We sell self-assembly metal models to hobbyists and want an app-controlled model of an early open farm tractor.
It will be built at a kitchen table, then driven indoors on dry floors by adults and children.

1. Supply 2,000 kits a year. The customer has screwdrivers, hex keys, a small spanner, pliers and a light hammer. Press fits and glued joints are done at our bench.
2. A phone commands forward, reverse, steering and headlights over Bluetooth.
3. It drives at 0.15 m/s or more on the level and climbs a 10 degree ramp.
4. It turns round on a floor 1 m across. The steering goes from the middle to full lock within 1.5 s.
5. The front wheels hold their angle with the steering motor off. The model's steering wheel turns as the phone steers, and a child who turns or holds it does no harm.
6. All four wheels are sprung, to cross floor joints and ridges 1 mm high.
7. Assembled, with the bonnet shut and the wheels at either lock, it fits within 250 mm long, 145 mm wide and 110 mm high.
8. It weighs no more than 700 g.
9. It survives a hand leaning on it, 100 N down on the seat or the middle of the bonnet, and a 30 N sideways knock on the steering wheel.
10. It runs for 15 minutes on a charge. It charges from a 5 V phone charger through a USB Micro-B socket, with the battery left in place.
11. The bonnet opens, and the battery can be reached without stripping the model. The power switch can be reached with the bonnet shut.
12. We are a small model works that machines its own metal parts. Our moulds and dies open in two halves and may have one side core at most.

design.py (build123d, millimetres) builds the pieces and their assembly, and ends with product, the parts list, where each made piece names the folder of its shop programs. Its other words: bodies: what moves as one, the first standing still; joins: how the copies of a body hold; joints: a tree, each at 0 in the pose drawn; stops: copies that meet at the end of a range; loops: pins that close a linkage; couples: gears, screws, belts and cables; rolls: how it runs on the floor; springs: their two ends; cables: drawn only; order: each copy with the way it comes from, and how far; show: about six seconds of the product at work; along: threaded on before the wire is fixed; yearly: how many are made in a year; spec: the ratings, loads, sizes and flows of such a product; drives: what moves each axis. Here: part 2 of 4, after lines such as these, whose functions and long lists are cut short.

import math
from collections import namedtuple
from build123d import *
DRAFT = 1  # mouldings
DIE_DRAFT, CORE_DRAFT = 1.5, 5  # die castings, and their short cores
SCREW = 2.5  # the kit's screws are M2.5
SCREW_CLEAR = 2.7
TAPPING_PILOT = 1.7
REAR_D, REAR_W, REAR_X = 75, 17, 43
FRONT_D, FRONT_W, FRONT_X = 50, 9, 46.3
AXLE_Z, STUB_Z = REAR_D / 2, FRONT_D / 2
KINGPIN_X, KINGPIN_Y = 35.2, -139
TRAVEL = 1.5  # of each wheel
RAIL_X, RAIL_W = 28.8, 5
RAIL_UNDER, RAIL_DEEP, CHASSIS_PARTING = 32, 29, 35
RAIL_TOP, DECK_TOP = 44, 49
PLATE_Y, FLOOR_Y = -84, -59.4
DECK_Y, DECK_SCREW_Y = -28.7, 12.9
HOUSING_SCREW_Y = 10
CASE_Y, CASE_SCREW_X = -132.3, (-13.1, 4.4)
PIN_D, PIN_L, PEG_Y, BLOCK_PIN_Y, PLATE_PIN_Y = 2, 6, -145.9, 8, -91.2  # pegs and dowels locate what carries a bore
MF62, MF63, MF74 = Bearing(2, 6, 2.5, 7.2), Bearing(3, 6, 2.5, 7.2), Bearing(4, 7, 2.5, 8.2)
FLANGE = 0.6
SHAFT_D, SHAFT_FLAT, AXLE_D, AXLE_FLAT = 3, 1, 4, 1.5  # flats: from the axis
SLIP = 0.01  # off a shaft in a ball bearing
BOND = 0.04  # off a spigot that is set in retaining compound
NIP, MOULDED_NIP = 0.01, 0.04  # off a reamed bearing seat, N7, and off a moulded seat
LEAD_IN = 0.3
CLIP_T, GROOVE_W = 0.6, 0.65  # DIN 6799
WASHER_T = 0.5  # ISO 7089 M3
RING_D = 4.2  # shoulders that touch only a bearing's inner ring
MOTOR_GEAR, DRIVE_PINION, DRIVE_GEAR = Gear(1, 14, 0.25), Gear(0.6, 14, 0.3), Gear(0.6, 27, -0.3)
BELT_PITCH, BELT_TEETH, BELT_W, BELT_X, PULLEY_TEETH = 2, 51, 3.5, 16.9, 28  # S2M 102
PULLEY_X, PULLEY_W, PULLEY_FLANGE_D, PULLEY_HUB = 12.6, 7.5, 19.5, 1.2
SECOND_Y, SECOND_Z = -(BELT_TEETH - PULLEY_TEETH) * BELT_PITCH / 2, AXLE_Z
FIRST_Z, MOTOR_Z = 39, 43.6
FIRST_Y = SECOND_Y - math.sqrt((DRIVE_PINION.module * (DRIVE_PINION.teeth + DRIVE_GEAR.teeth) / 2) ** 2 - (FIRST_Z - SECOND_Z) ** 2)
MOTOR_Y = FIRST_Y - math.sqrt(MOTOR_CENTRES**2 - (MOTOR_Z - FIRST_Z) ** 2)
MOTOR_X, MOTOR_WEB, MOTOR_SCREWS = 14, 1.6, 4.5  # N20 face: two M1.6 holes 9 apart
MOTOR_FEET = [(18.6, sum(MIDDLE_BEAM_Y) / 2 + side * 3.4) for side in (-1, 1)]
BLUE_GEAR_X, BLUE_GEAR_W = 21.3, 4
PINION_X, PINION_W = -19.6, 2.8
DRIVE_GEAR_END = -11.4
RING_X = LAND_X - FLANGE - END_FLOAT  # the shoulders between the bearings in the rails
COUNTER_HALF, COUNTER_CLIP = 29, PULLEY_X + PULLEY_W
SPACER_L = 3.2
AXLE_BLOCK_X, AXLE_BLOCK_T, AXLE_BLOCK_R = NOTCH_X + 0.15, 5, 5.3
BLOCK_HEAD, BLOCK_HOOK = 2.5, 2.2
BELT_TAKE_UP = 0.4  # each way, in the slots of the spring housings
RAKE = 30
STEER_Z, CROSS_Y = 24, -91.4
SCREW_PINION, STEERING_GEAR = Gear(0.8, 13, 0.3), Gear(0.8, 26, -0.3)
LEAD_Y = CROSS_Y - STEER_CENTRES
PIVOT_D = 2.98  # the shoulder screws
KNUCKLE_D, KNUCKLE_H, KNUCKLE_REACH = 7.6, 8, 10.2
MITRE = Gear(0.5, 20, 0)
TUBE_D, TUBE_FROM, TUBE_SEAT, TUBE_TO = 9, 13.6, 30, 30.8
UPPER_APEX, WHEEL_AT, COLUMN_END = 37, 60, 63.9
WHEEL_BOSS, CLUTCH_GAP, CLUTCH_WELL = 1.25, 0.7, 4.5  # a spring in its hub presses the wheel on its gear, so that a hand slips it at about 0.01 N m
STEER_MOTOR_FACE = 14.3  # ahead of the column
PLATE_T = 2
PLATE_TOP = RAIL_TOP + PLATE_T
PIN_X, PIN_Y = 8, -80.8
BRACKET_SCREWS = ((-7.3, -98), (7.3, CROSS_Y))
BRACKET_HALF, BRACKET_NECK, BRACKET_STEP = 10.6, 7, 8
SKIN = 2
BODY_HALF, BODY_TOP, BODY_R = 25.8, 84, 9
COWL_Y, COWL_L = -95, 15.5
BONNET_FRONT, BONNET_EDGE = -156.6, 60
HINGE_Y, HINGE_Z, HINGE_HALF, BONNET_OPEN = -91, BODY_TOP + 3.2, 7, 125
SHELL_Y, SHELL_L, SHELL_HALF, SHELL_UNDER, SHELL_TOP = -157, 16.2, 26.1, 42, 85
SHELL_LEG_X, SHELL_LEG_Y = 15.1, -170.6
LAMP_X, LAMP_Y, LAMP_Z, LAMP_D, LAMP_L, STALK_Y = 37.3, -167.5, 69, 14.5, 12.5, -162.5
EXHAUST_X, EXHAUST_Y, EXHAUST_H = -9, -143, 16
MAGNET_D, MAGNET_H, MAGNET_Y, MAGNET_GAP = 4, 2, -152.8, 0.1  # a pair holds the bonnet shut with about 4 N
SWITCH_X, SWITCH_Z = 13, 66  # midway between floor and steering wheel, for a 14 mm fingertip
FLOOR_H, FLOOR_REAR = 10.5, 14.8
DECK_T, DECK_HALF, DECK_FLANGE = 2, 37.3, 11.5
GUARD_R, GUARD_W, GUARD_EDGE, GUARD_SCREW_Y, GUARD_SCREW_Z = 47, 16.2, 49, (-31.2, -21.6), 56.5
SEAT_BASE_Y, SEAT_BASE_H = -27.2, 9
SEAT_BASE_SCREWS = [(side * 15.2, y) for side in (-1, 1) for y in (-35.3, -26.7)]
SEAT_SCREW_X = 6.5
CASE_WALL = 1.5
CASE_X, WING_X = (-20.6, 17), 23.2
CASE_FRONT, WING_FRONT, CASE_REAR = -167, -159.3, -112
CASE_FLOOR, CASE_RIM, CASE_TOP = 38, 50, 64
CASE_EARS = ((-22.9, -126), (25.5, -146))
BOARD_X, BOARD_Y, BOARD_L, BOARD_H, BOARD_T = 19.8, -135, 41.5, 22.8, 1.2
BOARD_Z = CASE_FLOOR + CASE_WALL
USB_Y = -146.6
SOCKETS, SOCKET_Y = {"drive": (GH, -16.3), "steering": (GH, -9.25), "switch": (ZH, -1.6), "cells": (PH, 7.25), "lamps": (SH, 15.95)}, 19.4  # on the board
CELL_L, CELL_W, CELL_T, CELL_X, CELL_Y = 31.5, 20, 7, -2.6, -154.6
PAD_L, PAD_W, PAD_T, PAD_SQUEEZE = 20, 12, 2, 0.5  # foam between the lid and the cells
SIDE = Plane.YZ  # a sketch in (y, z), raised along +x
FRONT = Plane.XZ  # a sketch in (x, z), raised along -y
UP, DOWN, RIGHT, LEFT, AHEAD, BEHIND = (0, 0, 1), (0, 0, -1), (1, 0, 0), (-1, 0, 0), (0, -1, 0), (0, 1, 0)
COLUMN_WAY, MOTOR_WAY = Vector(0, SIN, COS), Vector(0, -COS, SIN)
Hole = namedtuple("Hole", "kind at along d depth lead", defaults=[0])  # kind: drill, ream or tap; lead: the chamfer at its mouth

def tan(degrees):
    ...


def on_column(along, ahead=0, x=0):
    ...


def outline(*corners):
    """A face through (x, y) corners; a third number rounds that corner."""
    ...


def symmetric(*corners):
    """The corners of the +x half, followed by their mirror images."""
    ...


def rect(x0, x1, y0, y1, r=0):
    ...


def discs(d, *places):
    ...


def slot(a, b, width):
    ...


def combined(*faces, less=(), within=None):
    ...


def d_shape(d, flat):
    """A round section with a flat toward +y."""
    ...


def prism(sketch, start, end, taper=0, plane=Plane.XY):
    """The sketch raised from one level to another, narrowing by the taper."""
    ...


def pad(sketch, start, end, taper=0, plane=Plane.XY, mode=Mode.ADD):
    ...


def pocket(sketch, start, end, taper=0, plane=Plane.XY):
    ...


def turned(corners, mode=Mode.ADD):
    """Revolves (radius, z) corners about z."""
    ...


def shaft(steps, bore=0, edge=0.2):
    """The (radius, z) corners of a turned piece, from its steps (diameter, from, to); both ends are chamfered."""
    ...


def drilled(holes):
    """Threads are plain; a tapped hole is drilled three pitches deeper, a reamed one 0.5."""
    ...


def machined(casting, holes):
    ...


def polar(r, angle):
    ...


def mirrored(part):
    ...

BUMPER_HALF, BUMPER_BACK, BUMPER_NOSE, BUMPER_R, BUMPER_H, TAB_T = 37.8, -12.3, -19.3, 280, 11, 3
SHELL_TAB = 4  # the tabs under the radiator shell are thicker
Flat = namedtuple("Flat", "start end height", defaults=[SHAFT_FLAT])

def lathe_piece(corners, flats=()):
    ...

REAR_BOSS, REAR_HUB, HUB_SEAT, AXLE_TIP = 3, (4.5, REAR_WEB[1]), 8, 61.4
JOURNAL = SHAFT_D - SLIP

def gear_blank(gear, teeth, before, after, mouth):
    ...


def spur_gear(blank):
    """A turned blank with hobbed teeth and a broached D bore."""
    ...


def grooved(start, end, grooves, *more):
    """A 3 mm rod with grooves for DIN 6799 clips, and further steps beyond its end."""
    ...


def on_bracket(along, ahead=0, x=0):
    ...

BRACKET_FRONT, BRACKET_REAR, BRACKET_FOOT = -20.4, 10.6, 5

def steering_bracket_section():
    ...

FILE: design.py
STEERING_BRACKET_HOLES = [
    Hole("ream", tuple(on_bracket(TUBE_SEAT)), tuple(-COLUMN_WAY), TUBE_D, 8),
    Hole("drill", tuple(on_bracket(UPPER_APEX, STEER_MOTOR_FACE)), tuple(-MOTOR_WAY), 4.2, MOTOR_WEB),
    *[Hole("drill", tuple(on_bracket(UPPER_APEX, STEER_MOTOR_FACE, s * MOTOR_SCREWS)), tuple(-MOTOR_WAY), 1.8, MOTOR_WEB) for s in (-1, 1)],
    *[Hole("ream", (s * PIN_X, 0, 0), UP, PIN_D - NIP, PIN_L - PLATE_T, 0.15) for s in (-1, 1)],
    *[Hole("tap", (x, y - PIN_Y, 0), UP, SCREW, BRACKET_FOOT) for x, y in BRACKET_SCREWS],
]


def steering_bracket_plan():
    return outline(*symmetric((BRACKET_HALF, BRACKET_FRONT - 1), (BRACKET_HALF, BRACKET_REAR, 10)))


def make_steering_bracket():  # holds the column's tube and the steering motor
    """Origin: on the underside, between the dowels."""
    with BuildPart() as bracket:
        pad(steering_bracket_section(), -BRACKET_HALF, BRACKET_HALF, plane=SIDE)
        pad(steering_bracket_plan(), 0, 30, mode=Mode.INTERSECT)
        pocket(combined(rect(-15, 15, -25, 15), less=[rect(-BRACKET_NECK, BRACKET_NECK, -25, 15)]), BRACKET_STEP, 30)
        drilled(STEERING_BRACKET_HOLES)
    return bracket.part


# ---------------------------------------------------------------- rear drive

MOTOR_UP, MOTOR_FOOT_T, MOTOR_BRACKET_HALF = MOTOR_Z - CHASSIS_PARTING, 3.4, 6.4
MOTOR_FOOT_L = BLUE_GEAR_X - 0.3 - MOTOR_X
MOTOR_BRACKET_SECTION = [(0, 0), (MOTOR_FOOT_L, 0), (MOTOR_FOOT_L, MOTOR_FOOT_T), (MOTOR_WEB, MOTOR_FOOT_T), (MOTOR_WEB, MOTOR_UP + 5), (0, MOTOR_UP + 5)]
MOTOR_BRACKET_HOLES = [
    Hole("drill", (MOTOR_WEB, 0, MOTOR_UP), LEFT, 4.2, MOTOR_WEB),
    *[Hole("drill", (MOTOR_WEB, s * MOTOR_SCREWS, MOTOR_UP), LEFT, 1.8, MOTOR_WEB) for s in (-1, 1)],
    *[Hole("tap", (x - MOTOR_X, y - MOTOR_Y, 0), UP, SCREW, MOTOR_FOOT_T) for x, y in MOTOR_FEET],
]


def make_motor_bracket():  # an angle for the drive motor
    """Origin: under the middle of the motor's face."""
    with BuildPart() as bracket:
        pad(outline(*MOTOR_BRACKET_SECTION), -MOTOR_BRACKET_HALF, MOTOR_BRACKET_HALF, plane=FRONT)
        drilled(MOTOR_BRACKET_HOLES)
    return bracket.part


BLUE_TEETH, PINION_TEETH = (BLUE_GEAR_X, BLUE_GEAR_X + BLUE_GEAR_W), (PINION_X, PINION_X + PINION_W)
BLUE_HUB = (7, BLUE_GEAR_X - 0.4, BLUE_GEAR_X)
MOTOR_HUB_D, MOTOR_HUB_X, MOTOR_HUB_SCREW = 9, 17.2, 19.4
MOTOR_HUB_HOLE = Hole("tap", (0, MOTOR_HUB_D / 2, MOTOR_HUB_SCREW), AHEAD, SCREW, 4.2)
MOTOR_BLANK = gear_blank(MOTOR_GEAR, BLUE_TEETH, [(MOTOR_HUB_D, MOTOR_HUB_X, BLUE_GEAR_X)], [], -1)
FIRST_BLANK = gear_blank(MOTOR_GEAR, BLUE_TEETH, [BLUE_HUB], [(RING_D, BLUE_TEETH[1], RING_X)], -1)
PINION_BLANK = gear_blank(DRIVE_PINION, PINION_TEETH, [(6, -COUNTER_CLIP, PINION_X)], [], -1)
DRIVE_BLANK = gear_blank(DRIVE_GEAR, PINION_TEETH, [(RING_D, -RING_X, -25.1), (6.1, -25.1, -22), (9.4, -22, PINION_X)], [(6, PINION_TEETH[1], DRIVE_GEAR_END)], 1)
COUNTERSHAFT = grooved(-COUNTER_HALF, RING_X, [COUNTER_CLIP], (MF62.bore - SLIP, RING_X, COUNTER_HALF))
COUNTER_FLATS = [Flat(-COUNTER_HALF, RING_X)]
FIRST_SLEEVE = shaft([(4, PINION_TEETH[1], BLUE_HUB[1])], 3.1, 0.1)
SECOND_SLEEVE = shaft([(4.5, DRIVE_GEAR_END, PULLEY_X)], 3.1, 0.1)
SPACER_X = PULLEY_X + PULLEY_W + PULLEY_HUB
AXLE_SLEEVE = shaft([(9.5, -SPACER_X, PULLEY_X)], 4.1)
AXLE_SPACER = shaft([(9, 0, SPACER_L)], 4.1)
AXLE_SHOULDER, AXLE_THREAD = REAR_X + HUB_SEAT, REAR_X + REAR_HUB[1] - 1
REAR_AXLE = shaft([(JOURNAL, -AXLE_TIP, -AXLE_SHOULDER), (AXLE_D - SLIP, -AXLE_SHOULDER, AXLE_SHOULDER), (JOURNAL, AXLE_SHOULDER, AXLE_TIP)], edge=0.35)
PULLEY_SCREW = PULLEY_X + 2.3  # beside the belt, so that a key reaches it
AXLE_FLATS = [Flat(-AXLE_TIP, -AXLE_SHOULDER), Flat(AXLE_SHOULDER, AXLE_TIP), Flat(PULLEY_SCREW - 2.2, PULLEY_SCREW + 2.2, AXLE_FLAT)]


def make_motor_gear():
    return machined(spur_gear(MOTOR_BLANK), [MOTOR_HUB_HOLE])


def make_first_gear():
    return spur_gear(FIRST_BLANK)


def make_drive_pinion():
    return spur_gear(PINION_BLANK)


def make_drive_gear():
    return spur_gear(DRIVE_BLANK)


def make_countershaft():
    return lathe_piece(COUNTERSHAFT, COUNTER_FLATS)


def make_first_sleeve():
    return lathe_piece(FIRST_SLEEVE)


def make_second_sleeve():
    return lathe_piece(SECOND_SLEEVE)


def make_axle_sleeve():
    return lathe_piece(AXLE_SLEEVE)


def make_axle_spacer():
    return lathe_piece(AXLE_SPACER)


def make_rear_axle():
    return lathe_piece(REAR_AXLE, AXLE_FLATS)


BLOCK_SHOULDER = RAIL_TOP - AXLE_Z
SPRING_WELL_D, SPRING_WELL = 3.2, (BLOCK_SHOULDER - 0.8, BLOCK_SHOULDER + BLOCK_HEAD)
BEARING_SUNK, BEARING_FLOOR = FLANGE + 0.1, 3


def spring_well():
    return prism(discs(SPRING_WELL_D, (0, AXLE_BLOCK_T / 2)), -SPRING_WELL[0], -3 * SPRING_WELL[1], plane=FRONT)[0]


def make_axle_block():
    """Hangs by its hook on the rail. Origin: on the axle, in the inner face; y is up, z outward."""
    seat = (MF74.d - MOULDED_NIP) / 2
    with BuildPart() as block:
        pad(outline(*symmetric((AXLE_BLOCK_R, -AXLE_BLOCK_R, AXLE_BLOCK_R - 0.1), (AXLE_BLOCK_R, SPRING_WELL[1]))), 0, AXLE_BLOCK_T, DRAFT / 2)
        fillet(block.faces().sort_by(Axis.Z)[-1].edges().filter_by(lambda e: e.center().Y < BLOCK_SHOULDER - 1), 1.2)
        pad(rect(-AXLE_BLOCK_R, AXLE_BLOCK_R, BLOCK_SHOULDER, SPRING_WELL[1]), 0, -BLOCK_HOOK, DRAFT / 2)
        turned([(0, 0), (4.25, 0), (4.25, BEARING_SUNK), (seat + LEAD_IN, BEARING_SUNK), (seat, BEARING_SUNK + LEAD_IN), (seat, BEARING_FLOOR), (2.4, BEARING_FLOOR), (2.4, AXLE_BLOCK_T), (0, AXLE_BLOCK_T)], Mode.SUBTRACT)
        add(spring_well(), mode=Mode.SUBTRACT)
    return block.part


HOUSING_IN, HOUSING_H, HOUSING_SKIRT, TOWER_H, CHEEK_DROP, CHEEK_T = 2.6, 5.5, 2, 11, 9, 2.4
TOWER_X = AXLE_BLOCK_X + AXLE_BLOCK_T / 2 - RAIL_X
TOWER_ROOF = TOWER_H - 1.3


def make_spring_housing():
    """Its greased cheeks guide the axle block; it is drawn back in its slots until the belt is taut. Origin: on the rail's top, over the axle, between the screws."""
    inner, outer, half = AXLE_BLOCK_X - BLOCK_HOOK - RAIL_X - 0.3, AXLE_BLOCK_X + AXLE_BLOCK_T - RAIL_X + 0.3, AXLE_BLOCK_R + 0.2
    beside = RAIL_W / 2 + 0.1
    with BuildPart() as housing:
        pad(outline((-HOUSING_IN, -12.7, 2), (outer + 1.2, -12.7, 5), (outer + 1.2, 12.7, 5), (-HOUSING_IN, 12.7, 2)), HOUSING_H, -HOUSING_SKIRT, DRAFT)
        pad(discs(6.2, (TOWER_X, 0)), HOUSING_H, TOWER_H, 2)
        pocket(rect(-5, beside, -15, 15), -HOUSING_SKIRT, 0)
        pad(rect(beside, outer - 0.1, -half - CHEEK_T, half + CHEEK_T), -HOUSING_SKIRT, -CHEEK_DROP, DRAFT / 2)
        pocket(rect(inner, outer, -half, half), -CHEEK_DROP, BLOCK_HEAD + TRAVEL, DRAFT / 2)
        pocket(discs(SPRING_WELL_D + 0.3, (TOWER_X, 0)), BLOCK_HEAD + TRAVEL, TOWER_ROOF, DRAFT)
        pocket(discs(1.8, (4.1, -9.6), (4.1, 9.6)), -HOUSING_SKIRT, HOUSING_H - 1.5, DRAFT)
        pocket(combined(*[slot((0, s * HOUSING_SCREW_Y - BELT_TAKE_UP), (0, s * HOUSING_SCREW_Y + BELT_TAKE_UP), SCREW_CLEAR) for s in (-1, 1)]), 0, HOUSING_H, DRAFT / 2)
    return housing.part


Spring = namedtuple("Spring", "wire outer coils free fitted")
# As fitted they carry the body: 1.3 N at each front wheel, and 1.4 N at each rear wheel, which rises to 3.5 N and overcomes the belt's drag on the block.
FRONT_SPRING = Spring(0.5, 6.6, 3, 7.6, CHASSIS_PARTING - STUB_Z - KNUCKLE_H / 2)
REAR_SPRING = Spring(0.4, 3, 9, 11.5, RAIL_TOP + TOWER_ROOF - AXLE_Z - SPRING_WELL[0])
CLUTCH_SPRING = Spring(0.5, 4.5, 4, 9, CLUTCH_WELL + WHEEL_BOSS + CLUTCH_GAP - WASHER_T)  # 7 N


def coil(spring):
    with BuildPart() as tube:
        pad(combined(discs(spring.outer), less=[discs(spring.outer - 2 * spring.wire)]), 0, spring.fitted)
    return tube.part


def make_front_spring():
    return coil(FRONT_SPRING)


def make_rear_spring():
    return coil(REAR_SPRING)


def make_clutch_spring():
    return coil(CLUTCH_SPRING)


# ---------------------------------------------------------------- body

def body_section(under, inset=0):
    """The section of cowl and bonnet, with its draft."""
    half = lambda z: BODY_HALF - inset - (z - PLATE_TOP) * tan(DIE_DRAFT)
    return outline(*symmetric((half(under), under), (half(BODY_TOP - inset), BODY_TOP - inset, BODY_R - inset)))


COWL_H = BODY_TOP - PLATE_TOP
DASH_SLOT = [(BRACKET_HALF + 1, -1), (BRACKET_HALF + 0.7, BRACKET_STEP + 0.6, 0.5), (BRACKET_NECK + 1.1, BRACKET_STEP + 0.6, 1), (BRACKET_NECK + 0.6, 24, 1.5)]
COWL_PLANE = Plane((0, 0, -PLATE_TOP), x_dir=RIGHT, z_dir=AHEAD)
HINGE_OUT, HINGE_BORE = HINGE_HALF + 5, SHAFT_D + 0.05
DASH_Y = COWL_L - (SWITCH_Z - PLATE_TOP) * tan(DIE_DRAFT)
COWL_HOLES = [Hole("ream", (HINGE_OUT, HINGE_Y - COWL_Y, HINGE_Z - PLATE_TOP), LEFT, HINGE_BORE, 2 * HINGE_OUT),
              Hole("drill", (SWITCH_X, DASH_Y, SWITCH_Z - PLATE_TOP), (0, -1, -tan(DIE_DRAFT)), 5.2, SKIN)]


def hinge_eye(profile, x0, x1, base):
    """A (y, z) profile between two cheeks that are drafted upward from the base."""
    lean = 10 * tan(DIE_DRAFT)
    with BuildPart() as eye:
        pad(profile, x0, x1, plane=SIDE)
        pad(outline((x0, base - 40), (x1, base - 40), (x1, base), (x1 - lean, base + 10), (x0 + lean, base + 10), (x0, base)), -20, 20, plane=FRONT, mode=Mode.INTERSECT)
    return eye.part


def cowl_room():
    with BuildPart() as room:
        pad(body_section(PLATE_TOP - 1, SKIN), 12, -COWL_L, plane=COWL_PLANE)
        pad(rect(-BODY_HALF + SKIN - 0.2, BODY_HALF - SKIN + 0.2, -20, COWL_L - SKIN + tan(DIE_DRAFT), 1.5), -1, COWL_H, DIE_DRAFT, mode=Mode.INTERSECT)
        pad(outline(*symmetric(*DASH_SLOT)), -5, -COWL_L - 5, plane=FRONT)
    return room.part


def cowl_casting():
    """Origin: under the middle of the front edge."""
    hinge = (HINGE_Y - COWL_Y, HINGE_Z - PLATE_TOP)
    with BuildPart() as cowl:
        pad(body_section(PLATE_TOP), 0, -COWL_L, plane=COWL_PLANE)
        pad(outline((-tan(DIE_DRAFT), -1), (COWL_L + tan(DIE_DRAFT), -1), (COWL_L - (COWL_H + 1) * tan(DIE_DRAFT), COWL_H + 1), ((COWL_H + 1) * tan(DIE_DRAFT), COWL_H + 1)), -30, 30, plane=SIDE, mode=Mode.INTERSECT)
        fillet(cowl.faces().sort_by(Axis.Y)[-1].edges().filter_by(lambda e: e.center().Z > 1), 2.5)
        for s in (-1, 1):
            # the feet reach forward over the column plate's loose dowels and keep them down
            pad(outline((s * (BODY_HALF - 1), PLATE_PIN_Y - COWL_Y - 2), (s * 31.8, PLATE_PIN_Y - COWL_Y - 2, 2.5), (s * 31.8, PLATE_Y - COWL_Y + 3, 2.5), (s * (BODY_HALF - 1), PLATE_Y - COWL_Y + 3)), 0, SKIN, DIE_DRAFT)
            eye = outline((hinge[0] - 3, COWL_H - 1), (hinge[0] + 3.4, COWL_H - 1), (hinge[0] + 3.1, hinge[1] + 3.1, 2.9), (hinge[0] - 2.9, hinge[1] + 3.1, 2.9))
            add(hinge_eye(eye, *sorted((s * (HINGE_HALF + 0.2), s * HINGE_OUT)), COWL_H))
        add(cowl_room(), mode=Mode.SUBTRACT)
        pocket(discs(SCREW_CLEAR + 0.35, *[(s * RAIL_X, PLATE_Y - COWL_Y) for s in (-1, 1)]), SKIN, 0, CORE_DRAFT)
    return cowl.part


def make_cowl():
    return machined(cowl_casting(), COWL_HOLES)


BONNET_PLANE = Plane((0, 0, -HINGE_Z), x_dir=RIGHT, z_dir=AHEAD)
BONNET_L = HINGE_Y - BONNET_FRONT
MAGNET_Z = BODY_TOP - SKIN - MAGNET_H  # the face of the bonnet's magnet
BONNET_HOLES = [Hole("ream", (HINGE_HALF, 0, 0), LEFT, HINGE_BORE, 2 * HINGE_HALF), Hole("drill", (0, MAGNET_Y - HINGE_Y, MAGNET_Z - HINGE_Z), UP, MAGNET_D + 0.05, MAGNET_H)]
HEEL = Vector(4.5, BODY_TOP - HINGE_Z).rotate(Axis.Z, BONNET_OPEN)  # (y, z) of the corner that meets the cowl when the bonnet is open
HINGE_CLIPS = (-HINGE_OUT - 0.2 - GROOVE_W, HINGE_OUT + 0.2)
HINGE_PIN = grooved(-HINGE_OUT - 2.2, HINGE_OUT + 2.2, HINGE_CLIPS)


def make_hinge_pin():
    return lathe_piece(HINGE_PIN)


def bonnet_casting():
    """Origin: the middle of the hinge."""
    roof, edge, rear = BODY_TOP - HINGE_Z, BONNET_EDGE - HINGE_Z, COWL_Y - HINGE_Y - 0.4
    lean = lambda z: rear + (z + HINGE_Z - PLATE_TOP) * tan(DIE_DRAFT) - 0.5
    with BuildPart() as bonnet:
        pad(body_section(BONNET_EDGE), 0, BONNET_L + 1, plane=BONNET_PLANE)
        pocket(body_section(BONNET_EDGE - 1, SKIN), -1, BONNET_L + 2, plane=BONNET_PLANE)
        # the front edge is struck from the hinge, so that it swings clear of the radiator shell
        pad(combined(discs(2 * BONNET_L), within=outline((-80, edge - 1), (lean(edge - 1), edge - 1), (lean(roof + 0.2), roof + 0.2), (-80, roof + 0.2))), -30, 30, plane=SIDE, mode=Mode.INTERSECT)
        pad(slot((0, -BONNET_L + 5), (0, -16), 3), roof, roof + 0.8, 20)  # centre bead
        tongue = outline((-13, roof - 0.5), (lean(roof) - 0.1, roof - 0.5), (lean(roof) - 0.1, -2.9), (2.9, -2.9, 2.8), (2.9, 0.8), (HEEL.X, HEEL.Y), (-1.8, HEEL.Y), (-4.6, 1.6), (-13, roof))
        add(hinge_eye(tongue, -HINGE_HALF, HINGE_HALF, roof))
        pocket(combined(*[slot((s * 8, -16 - 5 * k), (s * 14.5, -16 - 5 * k), 2.3) for s in (-1, 1) for k in range(5)]), roof, roof - SKIN, CORE_DRAFT)  # louvres
        pocket(discs(3.55, (EXHAUST_X, EXHAUST_Y - HINGE_Y)), roof, roof - SKIN, CORE_DRAFT)
        pad(discs(MAGNET_D + 2.6, (0, MAGNET_Y - HINGE_Y)), roof - SKIN, MAGNET_Z - HINGE_Z, CORE_DRAFT)
    return bonnet.part


def make_bonnet():
    return machined(bonnet_casting(), BONNET_HOLES)


EXHAUST = [(0, -5.5), (1.15, -5.5), (1.5, -5.15), (1.5, -1), (1.15, -1), (1.15, 0), (3.3, 0), (3.5, 0.2), (3.5, 8), (2.25, 9.5), (2.25, EXHAUST_H - 0.2), (2.05, EXHAUST_H), (0, EXHAUST_H)]
EXHAUST_BORE = Hole("drill", (0, 0, EXHAUST_H), DOWN, 3, 7)


def make_exhaust():
    with BuildPart() as stack:
        turned(EXHAUST)
        drilled([EXHAUST_BORE])
    return stack.part


SHELL_H, SHELL_LIP = SHELL_TOP - SHELL_UNDER, 10.5  # the lip under the grille begins so far ahead of the rear edge
SHELL_DROP = RAIL_UNDER - TAB_T + SHELL_TAB - SHELL_UNDER
STALK_SEAT = SHELL_HALF - (SHELL_Y - STALK_Y) * tan(DIE_DRAFT)
SHELL_HOLES = [*[Hole("tap", (s * SHELL_LEG_X, SHELL_LEG_Y - SHELL_Y, SHELL_DROP), UP, SCREW, 6, 0.15) for s in (-1, 1)],
               Hole("drill", (0, MAGNET_Y - SHELL_Y, MAGNET_Z - MAGNET_GAP - SHELL_UNDER), DOWN, MAGNET_D + 0.05, MAGNET_H)]


def stalk_slots():
    """Open to the rear, so that a lamp goes in with its lead and plug on"""
    y, z = STALK_Y - SHELL_Y - 2.1, LAMP_Z - SHELL_UNDER
    return prism(outline((y, z - 2.1, 2), (0, z - 2.4), (0, z + 2.4), (y, z + 2.1, 2)), -SHELL_HALF - 1, SHELL_HALF + 1, plane=SIDE)


def shell_room():
    with BuildPart() as room:
        pad(outline(*symmetric((SHELL_HALF - SKIN + 0.3, SKIN, 2.5), (SHELL_HALF - SKIN + 0.3, SHELL_H - SKIN + 0.3, 8))), 0, SHELL_L - SKIN, DIE_DRAFT, FRONT)
        fillet(room.faces().sort_by(Axis.Y)[0].edges(), 2)
        pad(rect(-SHELL_HALF + SKIN - 0.3, SHELL_HALF - SKIN + 0.3, -16, 6), 0, SHELL_LIP, DIE_DRAFT, FRONT)
        pad(rect(-3, 3, -2, 0.9), SHELL_LIP - 1, SHELL_LIP + 1.8, DIE_DRAFT, FRONT)  # notch in the lip
    return room.part


def shell_casting():
    """Origin: under the middle of the rear edge."""
    rest = BODY_TOP - SKIN - SHELL_UNDER
    with BuildPart() as shell:
        pad(outline(*symmetric((SHELL_HALF, 0), (SHELL_HALF, SHELL_H, 10))), 0, SHELL_L, DIE_DRAFT, FRONT)
        fillet(shell.faces().sort_by(Axis.Y)[0].edges().filter_by(lambda e: e.center().Z > 1), 4)
        add(shell_room(), mode=Mode.SUBTRACT)
        add(stalk_slots(), mode=Mode.SUBTRACT)
        for s in (-1, 1):
            pad(outline((s * SHELL_LEG_X - 2.8, SHELL_DROP), (s * SHELL_LEG_X + 2.8, SHELL_DROP), (s * SHELL_LEG_X + 2.8, 1.5), (s * SHELL_LEG_X - 2.8, 1.5)), SHELL_LIP, SHELL_L, DIE_DRAFT, FRONT)
            # ribs on which the bonnet lies
            pad(rect(s * 10 - 1.5, s * 10 + 1.5, rest - 2.6, SHELL_H - 1.2), SHELL_L - 1.8, -3, DIE_DRAFT, FRONT)
        pocket(rect(-15, 15, 0, 4), rest, SHELL_H)
        top = MAGNET_Z - MAGNET_GAP - SHELL_UNDER + (SHELL_L - 1.8 + MAGNET_Y - SHELL_Y) * tan(DIE_DRAFT)
        pad(rect(-4, 4, top - 5, top), SHELL_L - 1.8, SHELL_Y - MAGNET_Y - 3.3, DIE_DRAFT, FRONT)  # the magnet's arm
        pocket(combined(*[slot((4 * k, 7), (4 * k, 31.5), 2.2) for k in range(-4, 5)]), SHELL_L, SHELL_L - SKIN - 0.1, CORE_DRAFT, FRONT)  # grille
    return shell.part


def make_radiator_shell():
    return machined(shell_casting(), SHELL_HOLES)


LENS_D, LENS_T, STALK_D, STALK_THREAD = 12.4, 1.4, 5.5, (-4.3, -1.4)
LAMP_CUP = [(0, -LAMP_L), (3.6, -LAMP_L, 5), (LAMP_D / 2, -5.2, 17), (LAMP_D / 2, 0)]
LAMP_ROOM = [(LENS_D / 2, 0), (LENS_D / 2, -LENS_T), (3, -LENS_T), (3, -10.2), (0, -10.2)]
STALK_BORE = Hole("ream", (LAMP_D / 2, 0, LAMP_Y - STALK_Y), LEFT, 4, 5.2)
STALK_L = LAMP_X - STALK_SEAT - 7.22


def make_lamp_cup():
    """Origin: the middle of the rim; the light leaves along z."""
    with BuildPart() as cup:
        turned(LAMP_CUP + LAMP_ROOM)
        drilled([STALK_BORE])
    return cup.part


LAMP_STALK = shaft([(4, *STALK_THREAD), (3.1, STALK_THREAD[1], 0), (STALK_D, 0, STALK_L), (STALK_BORE.d - BOND, STALK_L, STALK_L + 3.5)], 2, 0.3)


def make_lamp_stalk():
    """Hollow for the lamp's lead. Origin: on the shoulder that bears on the shell."""
    return lathe_piece(LAMP_STALK)


LED_Z = -5.6
LENS_FLAT = LENS_D / 2 - 0.6  # a flat on the rim keeps the gate's stub clear of the cup


def make_lens():  # its socket holds a 3 mm LED
    with BuildPart() as lens:
        turned([(0, 0.9), (2.5, 0.9, 14), (LENS_D / 2 - 0.1, 0), (LENS_D / 2 - 0.1, -LENS_T), (2.65, -LENS_T), (2.55, LED_Z + 1), (1.55, LED_Z + 1), (1.55, -0.3), (0, -0.3)])
        pocket(rect(LENS_FLAT, LENS_D, -LENS_D, LENS_D), -LENS_T, LENS_T)
    return lens.part


def make_floor():
    """The footboard over the drive motor. Origin: on the rails, between the screws."""
    top, front, neck = FLOOR_H - 1.6, -7.2, -14.3
    with BuildSketch() as plan:
        add(rect(-25, 25, front, FLOOR_REAR, 1.2))
        add(rect(-18, 18, neck, front + 1))
        add(discs(21, (-18.6, front - 10.5), (18.6, front - 10.5)), mode=Mode.SUBTRACT)
        add(discs(12.6, (0, -16.2)), mode=Mode.SUBTRACT)
    with BuildPart() as floor:
        pad(plan.sketch, FLOOR_H, top)
        pad(outline(*symmetric((24.8, front + 0.2, 1), (24.8, 1.2), (23, 1.2), (23, front + 2))), top, 0.5, DRAFT)
        for s in (-1, 1):
            pad(discs(5.9, (s * RAIL_X, 0)), FLOOR_H, 0, DRAFT)
            pad(rect(s * 25.6 - 1.9, s * 25.6 + 1.9, -2.2, 0.4), FLOOR_H, 0.5, DRAFT)
            pad(rect(s * 8 - 0.6, s * 8 + 0.6, neck + 2.6, front + 3.8), top, top - 4.5, DRAFT)
        pad(combined(*[slot((-21, y), (21, y), 1.2) for y in range(-4, 13, 4)]), FLOOR_H, FLOOR_H + 0.4)  # treads
        pocket(discs(3.8, *[(k * 20.5, -3.2) for k in (-1, 0, 1)]), top, top + 0.15)  # ejector pads
        pocket(discs(SCREW_CLEAR + 0.25, (-RAIL_X, 0), (RAIL_X, 0)), 0, FLOOR_H, 0.6)
    return floor.part


DECK_BEND = DECK_HALF - 2 * DECK_T  # where the bends begin; their inner radius is one thickness
DECK_EAR = ((31, 15.8), 9.8)  # the ears taper from this corner to this half width at the end of the bend
DECK_K, DECK_CORNER = 0.38, 2
DECK_ALLOWANCE = math.pi / 2 * (DECK_T + DECK_K * DECK_T)
DECK_HOLES = [*[Hole("tap", (s * DECK_HALF, y - DECK_Y, GUARD_SCREW_Z - DECK_TOP), (-s, 0, 0), 2, DECK_T) for s in (-1, 1) for y in GUARD_SCREW_Y],
              *[Hole("drill", (s * 32.4, t * 11.4, 0), UP, 1.8, DECK_T) for s in (-1, 1) for t in (-1, 1)]]


def deck_half_width(x):
    (x0, w0), w1 = DECK_EAR
    return w0 + (w1 - w0) * (x - x0) / (DECK_BEND + DECK_ALLOWANCE - x0)


def deck_flat(edge):
    """The flat between the bends, and on to the given corners."""
    wing = DECK_EAR[0][1]
    half = [(25.6, 9.3, 1), (25.6, wing, 1), DECK_EAR[0], *edge]
    corners = symmetric(*[(c[0], -c[1], *c[2:]) for c in half], *reversed(half))
    windows = [rect(s * 23.3 - 2.6, s * 23.3 + 2.6, -4.4, 3, 1) for s in (-1, 1)]
    return combined(outline(*corners), less=[*windows, discs(SCREW_CLEAR, *[(s * RAIL_X, t * DECK_SCREW_Y) for s in (-1, 1) for t in (-1, 1)]), discs(SCREW_CLEAR, *[(x, y - DECK_Y) for x, y in SEAT_BASE_SCREWS])])


def make_mudguard_plate():
    """Origin: the middle of the underside."""
    def across(s, angle):
        half = deck_half_width(DECK_BEND + DECK_ALLOWANCE * angle / 90)
        a = math.radians(angle)
        return Wire.make_polygon([(s * (DECK_BEND + r * math.sin(a)), y, 2 * DECK_T - r * math.cos(a)) for r, y in ((DECK_T, -half), (2 * DECK_T, -half), (2 * DECK_T, half), (DECK_T, half))])

    with BuildPart() as plate:
        pad(deck_flat([(DECK_BEND, deck_half_width(DECK_BEND))]), 0, DECK_T)
        for s in (-1, 1):
            add(Solid.make_loft([across(s, angle) for angle in range(0, 91, 15)]))
            pad(outline(*symmetric((DECK_EAR[1], 2 * DECK_T), (DECK_EAR[1], DECK_FLANGE, DECK_CORNER))), s * (DECK_HALF - DECK_T), s * DECK_HALF, plane=SIDE)
        drilled(DECK_HOLES)
    return plate.part


def guard_bowl(inset):
    r = GUARD_R - inset
    return [(0, inset), (r - 0.6, inset, 7 - inset), (r, GUARD_W), (0, GUARD_W)]


def guard_body(inset):
    edge = GUARD_EDGE - AXLE_Z
    with BuildPart() as body:
        turned(guard_bowl(inset))
        pad(outline((-55, edge - 0.5), (-17, edge - 0.5, 5), (-8, edge + 7, 5), (27.5, edge + 7, 9), (27.5, 55), (-55, 55)), GUARD_W, -0.1, DIE_DRAFT, mode=Mode.INTERSECT)
    return body.part


def guard_holes(side):
    return [Hole("drill", (side * y, GUARD_SCREW_Z - AXLE_Z, 0), UP, 2.2, SKIN) for y in GUARD_SCREW_Y]


def guard_casting():
    """Origin: on the axle, in the inner face; y is up, z outward."""
    with BuildPart() as guard:
        add(guard_body(0))
        turned(guard_bowl(SKIN), Mode.SUBTRACT)
    return guard.part


def make_right_mudguard():
    return machined(guard_casting(), guard_holes(1))


def make_left_mudguard():
    return mirrored(make_right_mudguard())


SEAT_WALL, SEAT_BASE_HALF = 2, (20.4, 15.9)
SEAT_POSTS, SEAT_BOSSES = [(x, y - SEAT_BASE_Y) for x, y in SEAT_BASE_SCREWS], [(s * SEAT_SCREW_X, 0) for s in (-1, 1)]

SEAT_BASE_HOLES = [*[Hole("tap", (*p, 0), UP, SCREW, 4.8, 0.15) for p in SEAT_POSTS], *[Hole("tap", (*p, SEAT_BASE_H), DOWN, SCREW, SEAT_BASE_H - 2, 0.15) for p in SEAT_BOSSES]]


def seat_base_casting():
    """Origin: the middle of the open underside."""
    top, (x, y) = SEAT_BASE_H - SEAT_WALL, SEAT_BASE_HALF
    with BuildPart() as base:
        pad(rect(-x, x, -y, y, 1.5), 0, SEAT_BASE_H, 2)
        pocket(rect(SEAT_WALL - x, x - SEAT_WALL, SEAT_WALL - y, y - SEAT_WALL, 1.2), 0, top, 3)
        pad(discs(5.2, *SEAT_POSTS), top, 0, 3)
        pad(discs(5.2, *SEAT_BOSSES), top, 2, 3)
        pad(combined(*[rect(*sorted((px, math.copysign(x - 1, px))), py - 1.4, py + 1.4) for px, py in SEAT_POSTS]), top, 1, 3)  # ribs that tie the posts to the wall
    return base.part


def make_seat_base():
    return machined(seat_base_casting(), SEAT_BASE_HOLES)


SEAT_H, SEAT_FLARE = 28, 10
SEAT_EDGE = [(-25, 3.5), (-7, 5, 10), (2, 14, 8), (8, SEAT_H - 1, 6), (40, SEAT_H - 1)]


def seat_tub(inset):
    with BuildPart() as tub:
        pad(rect(inset - 16.5, 16.5 - inset, inset - 13.5, 17.8 - inset, 6 - inset), inset, SEAT_H, -SEAT_FLARE)
        fillet(tub.faces().sort_by(Axis.Z)[0].edges(), 3.5 - inset)
    return tub.part


def seat_cutter():
    return prism(outline(*SEAT_EDGE, (40, 40), (-25, 40)), -40, 40, plane=SIDE)


def make_seat():  # a pan with a wrapped back
    """Origin: under the pan, between the screws."""
    with BuildPart() as seat:
        add(seat_tub(0))
        add(seat_tub(SEAT_WALL), mode=Mode.SUBTRACT)
        add(seat_cutter(), mode=Mode.SUBTRACT)
        pocket(discs(SCREW_CLEAR + 0.35, *SEAT_BOSSES), 0, SEAT_WALL, CORE_DRAFT)
    return seat.part


# ---------------------------------------------------------------- electronics case, shaped as the engine

CASE_PLANE = Plane((0, -CASE_Y, -CHASSIS_PARTING))  # the tub's origin lies on the crossmember, in line with its screws
LID_PLANE = Plane((0, -CASE_Y, -CASE_RIM))
LOOM_X = 12.6
VENTS, VENT_Y = (-9, 0), -126


def case_plan(inset=0, wing=WING_FRONT, rear=CASE_REAR):
    r = max(1 - inset, 0.4)
    return outline((CASE_X[0] + inset, CASE_FRONT + inset, r), (CASE_X[1] - inset, CASE_FRONT + inset, r), (CASE_X[1] - inset, wing + inset), (WING_X - inset, wing + inset, r),
                   (WING_X - inset, rear - inset, r), (CASE_X[0] + inset, rear - inset, r))


def case_ears():
    return combined(*[slot((x, y), (x - math.copysign(1.2, x), y), 4.6) for x, y in CASE_EARS], less=[case_plan(CASE_WALL - 0.4)])


def loom_notch():
    return outline((LOOM_X - 2.1, CASE_RIM), (LOOM_X - 1.9, BOARD_Z + 0.6, 1.8), (LOOM_X + 1.9, BOARD_Z + 0.6, 1.8), (LOOM_X + 2.1, CASE_RIM))


def make_case():
    def feature(sketch, z0, z1, taper=0, mode=Mode.ADD):
        pad(sketch, z0, z1, taper, CASE_PLANE, mode)

    cut, sump, bay = Mode.SUBTRACT, CHASSIS_PARTING + CASE_WALL, CELL_Y + CELL_W / 2 + 0.4
    window = rect(-12.3, 3.9, -161, -147.8, 1.2)
    with BuildPart() as case:
        feature(case_plan(), CASE_RIM, CASE_FLOOR, DRAFT)
        feature(rect(-17.8, 8.7, -147.2, -128.8, 0.6), CASE_FLOOR, CHASSIS_PARTING)
        feature(combined(rect(-17.7, 8.6, -163.4, -146.5, 0.6), less=[rect(-16.2, 7.1, -161.7, -140, 1)]), CASE_FLOOR, CHASSIS_PARTING + 0.8)  # the window's outer and inner frame
        feature(rect(-13.3, 4.9, -162, -147), CASE_FLOOR, CASE_FLOOR - 0.9)
        feature(combined(rect(-17.7, -16.4, -166.6, -163), rect(7.3, 8.6, -166.6, -163)), CASE_FLOOR, CASE_FLOOR - 1.4)
        feature(rect(-16.4, 7.3, -166.2, -163), CASE_FLOOR, CASE_FLOOR - 0.7)
        feature(rect(14.2, 16.2, -166, -151.6), CASE_FLOOR, CASE_FLOOR - 0.8)
        feature(rect(14.2, 16.2, -141.6, -114), CASE_FLOOR, CASE_FLOOR - 0.8)
        feature(combined(discs(7.6, *[(x, VENT_Y) for x in VENTS]), rect(-17, 8, VENT_Y - 0.6, VENT_Y + 0.6), rect(-17.6, -16.2, -129, -115), rect(7.1, 8.5, -129, -115), rect(-17.6, 8.5, -116.4, -115)), CASE_FLOOR, CASE_FLOOR - 1.6)
        feature(case_ears(), CASE_RIM, CASE_RIM - 5.5, DRAFT)
        feature(rect(-RAIL_X, CASE_X[0] + 0.5, -116.6, -115), CASE_RIM, RAIL_TOP, DRAFT)  # rests on the rail against the push of the charging plug
        feature(case_plan(CASE_WALL), CASE_RIM, BOARD_Z, DRAFT, cut)
        feature(rect(-16.3, 7.2, -145.7, -130.1), BOARD_Z, sump, 0, cut)
        # the cells lie on a flat floor, in a bay
        feature(rect(-16.3, 7.2, bay, bay + 1.3), sump, CASE_RIM - 0.2, DRAFT / 2)
        feature(combined(*[rect(CELL_X + CELL_L / 2 + 0.4, CASE_X[1] - 0.8, y - 0.7, y + 0.7) for y in (-163.3, -160.3)]), BOARD_Z, CASE_RIM - 0.2, DRAFT / 2)
        for y0, y1 in ((WING_FRONT + 1, BOARD_Y - BOARD_L / 2 + 1), (BOARD_Y + BOARD_L / 2 - 1, CASE_REAR - 1)):  # guides for the board
            feature(rect(BOARD_X - BOARD_T - 1.4, BOARD_X - BOARD_T - 0.1, y0, y1), BOARD_Z, BOARD_Z + 8, DRAFT)
            feature(rect(BOARD_X + 0.1, WING_X - 0.8, y0, y1), BOARD_Z, BOARD_Z + 8, DRAFT)
        feature(combined(*[rect(BOARD_X + 0.05, WING_X - 0.8, BOARD_Y + y - 0.7, BOARD_Y + y + 0.7) for y in (-7, 7)]), BOARD_Z, CASE_RIM - 0.2, DRAFT / 2)  # ribs that back it against the plugs' push
        feature(rect(BOARD_X - BOARD_T - 0.8, BOARD_X + 0.8, WING_FRONT + 0.8, BOARD_Y - BOARD_L / 2 - 0.2), BOARD_Z, BOARD_Z + 7, DRAFT)
        feature(window, CASE_FLOOR - 0.9, BOARD_Z, 0, cut)  # on the cells
        feature(discs(5.2, *[(x, VENT_Y + 0.3) for x in VENTS]), CASE_FLOOR - 1.6, BOARD_Z, 0, cut)
        feature(rect(BOARD_X - BOARD_T - 3, BOARD_X - BOARD_T + 0.4, USB_Y - 4.3, USB_Y + 4.3, 0.6), CASE_FLOOR, BOARD_Z, 0, cut)
        feature(discs(2.2, *[(x, CASE_Y) for x in CASE_SCREW_X]), CHASSIS_PARTING, sump, 0, cut)
        feature(discs(TAPPING_PILOT, *CASE_EARS), CASE_RIM - 5.5, CASE_RIM, 0, cut)
        add(case_notch(), mode=cut)
    return case.part


def case_notch():
    return prism(loom_notch(), -CASE_REAR - 1, -CASE_REAR + 2.5, plane=Plane(CASE_PLANE.origin, x_dir=RIGHT, z_dir=AHEAD))


# The lid is low at both ends: it rises off the board, slides back under the steering motor and comes out to the side, with the radiator shell on
LID_EAR, LID_WING, LID_STEP_Y, LID_RIDGE_X, LID_BLOCK = 2.6, -157.9, -120, 6.8, (-13, -147, -123)
LID_LOW = BOARD_Z + 2 * CELL_T + PAD_T - PAD_SQUEEZE + CASE_WALL
LID_LIFT, LID_SLIDE = BOARD_Z + BOARD_H - CASE_RIM + 0.3, 12.3
LAMP_LEADS_X, PAD_AT = 19, (-5, -156)


def lid_block(inset):
    """The high part, over the board and its plugs."""
    x, front, rear = LID_BLOCK
    r, ridge = max(1 - inset, 0.4), LID_RIDGE_X + inset
    return outline((ridge, LID_WING + inset, r), (WING_X - inset, LID_WING + inset, r), (WING_X - inset, CASE_REAR - inset, r), (ridge, CASE_REAR - inset, r),
                   (ridge, rear - inset), (x + inset, rear - inset, r), (x + inset, front + inset, r), (ridge, front + inset))


def lid_notch():
    arch = outline(*[(LAMP_LEADS_X + c[0], *c[1:]) for c in symmetric((1.7, CASE_RIM), (1.6, CASE_RIM + 4.5, 1.2))])
    return prism(arch, -LID_WING - 2.5, -LID_WING + 1, plane=Plane(LID_PLANE.origin, x_dir=RIGHT, z_dir=AHEAD))


def make_case_lid():  # with a ribbed rocker cover
    """Origin: in the rim."""
    def feature(sketch, z0, z1, taper=0, mode=Mode.ADD):
        pad(sketch, z0, z1, taper, LID_PLANE, mode)

    cut, roof = Mode.SUBTRACT, CASE_TOP - CASE_WALL
    steps = ((lambda inset: case_plan(inset, LID_WING), CASE_RIM + LID_EAR), (lambda inset: case_plan(inset, LID_WING, LID_STEP_Y), LID_LOW), (lid_block, CASE_TOP))
    with BuildPart() as lid:
        for plan, top in steps:
            feature(plan(0), CASE_RIM, top, DRAFT)
        feature(rect(-10, 10, -145, -125, 3), CASE_TOP, CASE_TOP + 6, 6)
        feature(combined(*[slot((x, -141.5), (x, -128.5), 1.2) for x in (-6, -2, 2, 6)]), CASE_TOP + 6, CASE_TOP + 6.8)
        feature(case_ears(), CASE_RIM, CASE_RIM + LID_EAR)
        for plan, top in steps:
            feature(plan(CASE_WALL), CASE_RIM, top - CASE_WALL, DRAFT, cut)
        feature(rect(-8.4, 8.4, -143.4, -126.6, 1.6), roof, roof + 6, 6, cut)
        feature(discs(2.4, *CASE_EARS), CASE_RIM, CASE_RIM + LID_EAR, 0, cut)
        add(lid_notch(), mode=cut)
    return lid.part


def make_cell_pad():
    """Drawn as cut; the lid squeezes it on the cells."""
    with BuildPart() as foam:
        pad(rect(-PAD_L / 2, PAD_L / 2, -PAD_W / 2, PAD_W / 2, 1), 0, PAD_T)
    return foam.part


def make_board():
    """Origin: the middle of the lower edge, on the underside."""
    with BuildPart() as board:
        pad(rect(-BOARD_L / 2, BOARD_L / 2, 0, BOARD_H), 0, BOARD_T)
    return board.part


# ---------------------------------------------------------------- bought parts

def cross_recess(top, span):
    for turn in (0, 90):
        pocket(outline(*symmetric((span / 2, top), (span / 6, top - 0.36 * span))), -0.1 * span, 0.1 * span, plane=FRONT.rotated((0, 0, turn)))


def shank(d, length):
    return [(0, -length), (0.38 * d, -length), (d / 2, 0.12 * d - length), (d / 2, 0)]


def make_wafer_screw(length):
    with BuildPart() as screw:
        turned([*shank(SCREW, length), (2.6, 0), (2.6, 1.2, 0.35), (0, 1.2)])
        cross_recess(1.2, 2.4)
    return screw.part


def make_pan_screw(d, length):
    """ISO 7045."""
    head = {1.6: 1.3, 2: 1.6}[d]
    with BuildPart() as screw:
        turned([*shank(d, length), (d, 0), (d, 0.45 * head), (0.6 * d, head), (0, head)])
        cross_recess(head, 1.05 * d)
    return screw.part


def make_tapping_screw():
    with BuildPart() as screw:
        turned([(0, -8), (0.2, -8), (1.1, -6.24), (1.1, 0), (2.1, 0), (2.1, 1), (1.4, 1.83), (0, 1.83)])
        cross_recess(1.83, 2.3)
    return screw.part


def hexagon(across):
    with BuildSketch() as face:
        RegularPolygon(across / 2, 6, major_radius=False)
    return face.sketch


def make_set_screw():
    """ISO 4026 M2.5 x 3."""
    with BuildPart() as screw:
        turned([*shank(SCREW, 3), (0, 0)])
        pocket(hexagon(1.3), 0, -1.2)
    return screw.part


PIVOT_THREAD = {4: 3.8, 2.5: 2.6}


def make_shoulder_screw(length):
    """Origin: on the face of the shoulder's end."""
    with BuildPart() as screw:
        turned([*shank(2, PIVOT_THREAD[length]), (PIVOT_D / 2, 0), (PIVOT_D / 2, length), (2.25, length), (2.25, length + 1.2, 0.3), (0, length + 1.2)])
        cross_recess(length + 1.2, 2.3)
    return screw.part


def make_nut(d, across, height):
    with BuildPart() as nut:
        pad(hexagon(across), 0, height)
        turned([(d / 2, 0), (across / 2, 0), (0.6 * across, 0.075 * across), (0.6 * across, height - 0.075 * across), (across / 2, height), (d / 2, height)], Mode.INTERSECT)
    return nut.part


def make_ring(outer, bore, z0, z1):
    with BuildPart() as ring:
        pad(combined(discs(outer), less=[discs(bore)]), z0, z1)
    return ring.part


def make_dowel():
    """ISO 8734 2 x 6."""
    return lathe_piece(shaft([(PIN_D, 0, PIN_L)]))


def make_magnet():
    return lathe_piece(shaft([(MAGNET_D, 0, MAGNET_H)], edge=0.17))


def make_lock_nut():
    """ISO 10511 M3."""
    with BuildPart() as nut:
        add(make_nut(3, 5.5, 2.4))
        turned([(1.5, 2.4), (2.6, 2.4), (2.6, 3.6), (2.2, 4), (1.5, 4)])
    return nut.part


def make_clip(groove, outer):
    """DIN 6799, open toward +x."""
    reliefs = combined(discs(groove + 1), less=[rect(-outer, 0, -0.2 * groove, 0.2 * groove), rect(0, outer, -outer, outer)])
    with BuildPart() as clip:
        pad(combined(discs(outer), less=[discs(groove), reliefs, outline((0, -0.42 * groove), (0.35 * groove, -0.42 * groove), (outer, -0.5 * outer), (outer, 0.5 * outer), (0.35 * groove, 0.42 * groove), (0, 0.42 * groove))]), 0, CLIP_T)
    return clip.part


def make_outer_ring(size):
    """A flanged miniature ball bearing; the flange's seat is z = 0, the body lies above."""
    r, race, end = size.d / 2, size.bore / 2 + 0.68, size.width - FLANGE
    groove = [(race, 1.08), (race + 0.4, 1.08), (race + 0.4, 0.22), (race, 0.22)]
    return lathe_piece([(race, -FLANGE), (size.flange_d / 2, -FLANGE), (size.flange_d / 2, 0), (r, 0), (r, end - 0.15), (r - 0.15, end), (race, end), *groove])


def make_inner_ring(size):
    """With its row of balls, as a band."""
    r, race, start, end = size.bore / 2, size.bore / 2 + 0.65, -FLANGE, size.width - FLANGE
    return lathe_piece([(r, start), (race, start), (race, 0.25), (race + 0.4, 0.25), (race + 0.4, 1.05), (race, 1.05), (race, end), (r, end)])


GEARBOX_L, CAN_L, TERMINAL_X = 9, 15, 4


def make_motor():
    """N20 gear motor: the gearbox's face is z = 0."""
    end = -GEARBOX_L - CAN_L
    with BuildPart() as motor:
        pad(rect(-6, 6, -5, 5), 0, -1.5)
        pad(rect(-6, 6, -5, 5), 1 - GEARBOX_L, -GEARBOX_L)
        pad(discs(2, (4.9, -3.9), (-4.9, 3.9)), -0.5, 0.5 - GEARBOX_L)
        pad(discs(5.8, (-1.8, -1.8)), 0.8 - GEARBOX_L, 4 - GEARBOX_L)
        pad(discs(4), 0, 0.8)
        pocket(discs(SHAFT_D + 0.06), -2, 2)
        pocket(discs(1.6, (-MOTOR_SCREWS, 0), (MOTOR_SCREWS, 0)), -2, 2)
        pad(combined(discs(12), within=rect(-7, 7, -5, 5)), -GEARBOX_L, end)
        pad(discs(5), end, end - 1)
        for s in (-1, 1):
            pad(rect(s * TERMINAL_X - 0.2, s * TERMINAL_X + 0.2, -0.9, 0.9), end, end - 3)
    return motor.part


def make_motor_shaft():
    with BuildPart() as output:
        pad(discs(SHAFT_D), -4.5, 1)
        pad(d_shape(SHAFT_D, SHAFT_FLAT), 1, 10)
        pad(discs(6.6), -4.5, -1.7)
        with PolarLocations(3.5, 22):
            pad(rect(-0.45, 0.45, -0.25, 0.25), -4.5, -1.7)
    return output.part


PULLEY_R = PULLEY_TEETH * BELT_PITCH / (2 * math.pi)
BELT_LAND, BELT_BACK, BELT_TOOTH = 0.254, 0.38, ((0.62, 0), (0.45, 0.47), (0.2, 0.7))


def make_pulley(bore, hub, first_groove):
    """S2M, 28 teeth, with a set screw between the teeth."""
    z0, z1, r = PULLEY_X, PULLEY_X + PULLEY_W, PULLEY_R - BELT_LAND
    with BuildPart() as pulley:
        pad(discs(2 * r), z0 + 1, z1 - 1)
        with PolarLocations(r, PULLEY_TEETH, first_groove):
            pocket(outline((0.3, 0.7), (-0.78, 0.55, 0.45), (-0.78, -0.55, 0.45), (0.3, -0.7)), z0 + 1, z1 - 1)
        for z in (z0, z1 - 1):
            pad(discs(PULLEY_FLANGE_D), z, z + 1)
        if hub:
            pad(discs(13.4), z1, z1 + hub)
        pocket(discs(bore), z0, z1 + hub)
        pocket(discs(SCREW, (0, PULLEY_SCREW)), 0, -PULLEY_FLANGE_D, plane=FRONT)
    return pulley.part


def make_belt():
    """Origin: on the rear axle; the other pulley lies toward -x."""
    run, wrap = -SECOND_Y, math.pi * PULLEY_R

    def on_belt(s, h):
        half, s = divmod(s % (2 * (wrap + run)), wrap + run)
        x, y = polar(PULLEY_R + h, s / PULLEY_R - math.pi / 2) if s < wrap else (wrap - s, PULLEY_R + h)
        return (-run - x, -y) if half else (x, y)

    tooth = [(-u, h) for u, h in BELT_TOOTH] + list(reversed(BELT_TOOTH))
    inside = Face(Wire.make_polygon([on_belt(k * BELT_PITCH + u, -BELT_LAND + 0.02 - h) for k in range(BELT_TEETH) for u, h in tooth]))
    with BuildPart() as belt:
        pad(combined(slot((-run, 0), (0, 0), 2 * (PULLEY_R + BELT_BACK)), less=[inside]), -BELT_W / 2, BELT_W / 2)
    return belt.part


def make_cell():
    with BuildPart() as cell:
        pad(rect(-CELL_W / 2, CELL_W / 2, 0, CELL_T, 2), -CELL_L / 2, CELL_L / 2 - 4.5, plane=SIDE)
        pad(rect(-9.2, 9.2, 1.7, 5.3, 0.5), CELL_L / 2 - 4.5, CELL_L / 2, plane=SIDE)  # protection board
    return cell.part


def make_led():
    with BuildPart() as led:
        turned([(0, 0), (1.9, 0), (1.9, 1), (1.5, 1), (1.5, 5.16, 1.45), (0, 5.16)])
        for s in (-1, 1):
            pad(rect(s * 1.27 - 0.25, s * 1.27 + 0.25, -0.25, 0.25), 0, -4)
    return led.part


SWITCH_PIVOT = 1.5


def make_switch_body():
    """Subminiature toggle switch; the panel's face is z = 0."""
    with BuildPart() as switch:
        pad(rect(-4.1, 4.1, -2.6, 2.6, 0.4), -SKIN - 0.05, -10.6)
        pad(discs(5), -SKIN - 0.05, 2.8)
        pocket(discs(3.4), -0.4, 2.8)
        for x in (-2.54, 0):
            pad(rect(x - 0.3, x + 0.3, -0.75, 0.75), -10.6, -13.4)
    return switch.part


def make_switch_lever():
    with BuildPart() as lever:
        Sphere(1.67)
        turned([(0, 0), (0.9, 0), (1.25, 6.4, 1), (0, 6.4)])
    return lever.part


def make_usb_socket():
    """USB Micro-B, 6.9 x 1.85 inside; it lies on z = 0 with its mouth toward -y."""
    mouth = lambda grow: outline(*symmetric((2.7 + grow * 0.6, 0.3 - grow), (3.45 + grow, 1.05 - grow * 0.4), (3.45 + grow, 2.15 + grow, 0.3 + grow)))
    with BuildPart() as socket:
        pad(mouth(0.3), 0, -5.2, plane=FRONT)
        pocket(mouth(0), 0, -3.8, plane=FRONT)
        pad(rect(-2.5, 2.5, 1.25, 1.85), -0.8, -3.9, plane=FRONT)
    return socket.part


def plug_section(series, grow=0):
    """With its key."""
    x, y = series.poles * series.pitch / 2 + 0.45 + grow, series.depth / 2 - 0.5 + grow
    return combined(rect(-x, x, -y, y), rect(-0.4 - grow, 0.4 + grow, 0, series.depth / 2))


def make_socket(series):
    """Upright, with flat solder tails that lie on the board."""
    with BuildPart() as socket:
        pad(rect(-series.width / 2, series.width / 2, -series.depth / 2, series.depth / 2), 0, series.height)
        with GridLocations(series.pitch, 0, series.poles, 1):
            pad(rect(-0.15, 0.15, -series.depth / 2 - 0.7, 0), 0, 0.25)
        pocket(plug_section(series), 1.2, series.height)
    return socket.part


def make_plug(series):
    with BuildPart() as plug:
        pad(plug_section(series, 0.01), 1.2, series.height)
        pad(plug_section(series, 0.35), series.height, series.mated)
    return plug.part


# ---------------------------------------------------------------- places

def at(origin, z=UP, x=None):
    return Plane(origin, x_dir=x, z_dir=z).location


def across(y, z, turn=0, x=0, side=1):
    """A place with its z axis toward one side of the tractor and its y axis up."""
    return at((x, y, z), (side, 0, 0), (0, side, 0)) * Rot(0, 0, turn)


def meshed(turn, driver, follower, dy, dz):
    """The follower's turn that puts its gaps on the driver's teeth; dy, dz: from driver to follower."""
    way, step = math.degrees(math.atan2(dz, dy)), 360 / follower.teeth
    return (way + 180 + step / 2 + (way - turn) * driver.teeth / follower.teeth + step / 2) % step - step / 2


FIRST_TURN = meshed(0, DRIVE_GEAR, DRIVE_PINION, FIRST_Y - SECOND_Y, FIRST_Z - SECOND_Z)
MOTOR_TURN = meshed(FIRST_TURN, MOTOR_GEAR, MOTOR_GEAR, MOTOR_Y - FIRST_Y, MOTOR_Z - FIRST_Z)
MITRE_STEP = 360 / MITRE.teeth
CROSS_TURN = (90 - RAKE + MITRE_STEP) % MITRE_STEP - MITRE_STEP / 2
LEAD_TURN = meshed(CROSS_TURN, STEERING_GEAR, SCREW_PINION, -1, 0)
SIDES = (-1, 1)
AXLE, SECOND, FIRST = across(0, AXLE_Z), across(SECOND_Y, SECOND_Z), across(FIRST_Y, FIRST_Z, FIRST_TURN)
CROSS, LEAD = across(CROSS_Y, STEER_Z, CROSS_TURN), across(LEAD_Y, STEER_Z, LEAD_TURN)
DRIVE_MOTOR = across(MOTOR_Y, MOTOR_Z, x=MOTOR_X)
UP_COLUMN = at(on_column(0), COLUMN_WAY, LEFT)
STEER_MOTOR = at(on_column(UPPER_APEX, STEER_MOTOR_FACE), -MOTOR_WAY, LEFT)
MITRES = [CROSS, UP_COLUMN, UP_COLUMN * Pos(0, 0, UPPER_APEX), at(on_column(UPPER_APEX), MOTOR_WAY, RIGHT) * Rot(0, 0, -MITRE_STEP / 2)]
FRONT_WHEELS = [across(KINGPIN_Y, STUB_Z, x=s * FRONT_X, side=s) for s in SIDES]
REAR_WHEELS = [across(0, AXLE_Z, x=s * REAR_X, side=s) for s in SIDES]
AXLE_BLOCKS = [across(0, AXLE_Z, x=s * AXLE_BLOCK_X, side=s) for s in SIDES]
LAMPS = [at((s * LAMP_X, LAMP_Y, LAMP_Z), AHEAD, (-s, 0, 0)) for s in SIDES]
STALKS = [across(STALK_Y, LAMP_Z, x=s * STALK_SEAT, side=s) for s in SIDES]
BOARD = at((BOARD_X, BOARD_Y, BOARD_Z), LEFT, AHEAD)
SWITCH = at((SWITCH_X, COWL_Y + DASH_Y, SWITCH_Z), (0, 1, tan(DIE_DRAFT)), (0, tan(DIE_DRAFT), -1))
PLUGS = {name: BOARD * Pos(x, SOCKET_Y, BOARD_T) for name, (_, x) in SOCKETS.items()}
SEAT_Z = DECK_TOP + DECK_T + SEAT_BASE_H
FLIP = Rot(0, 180, 0)
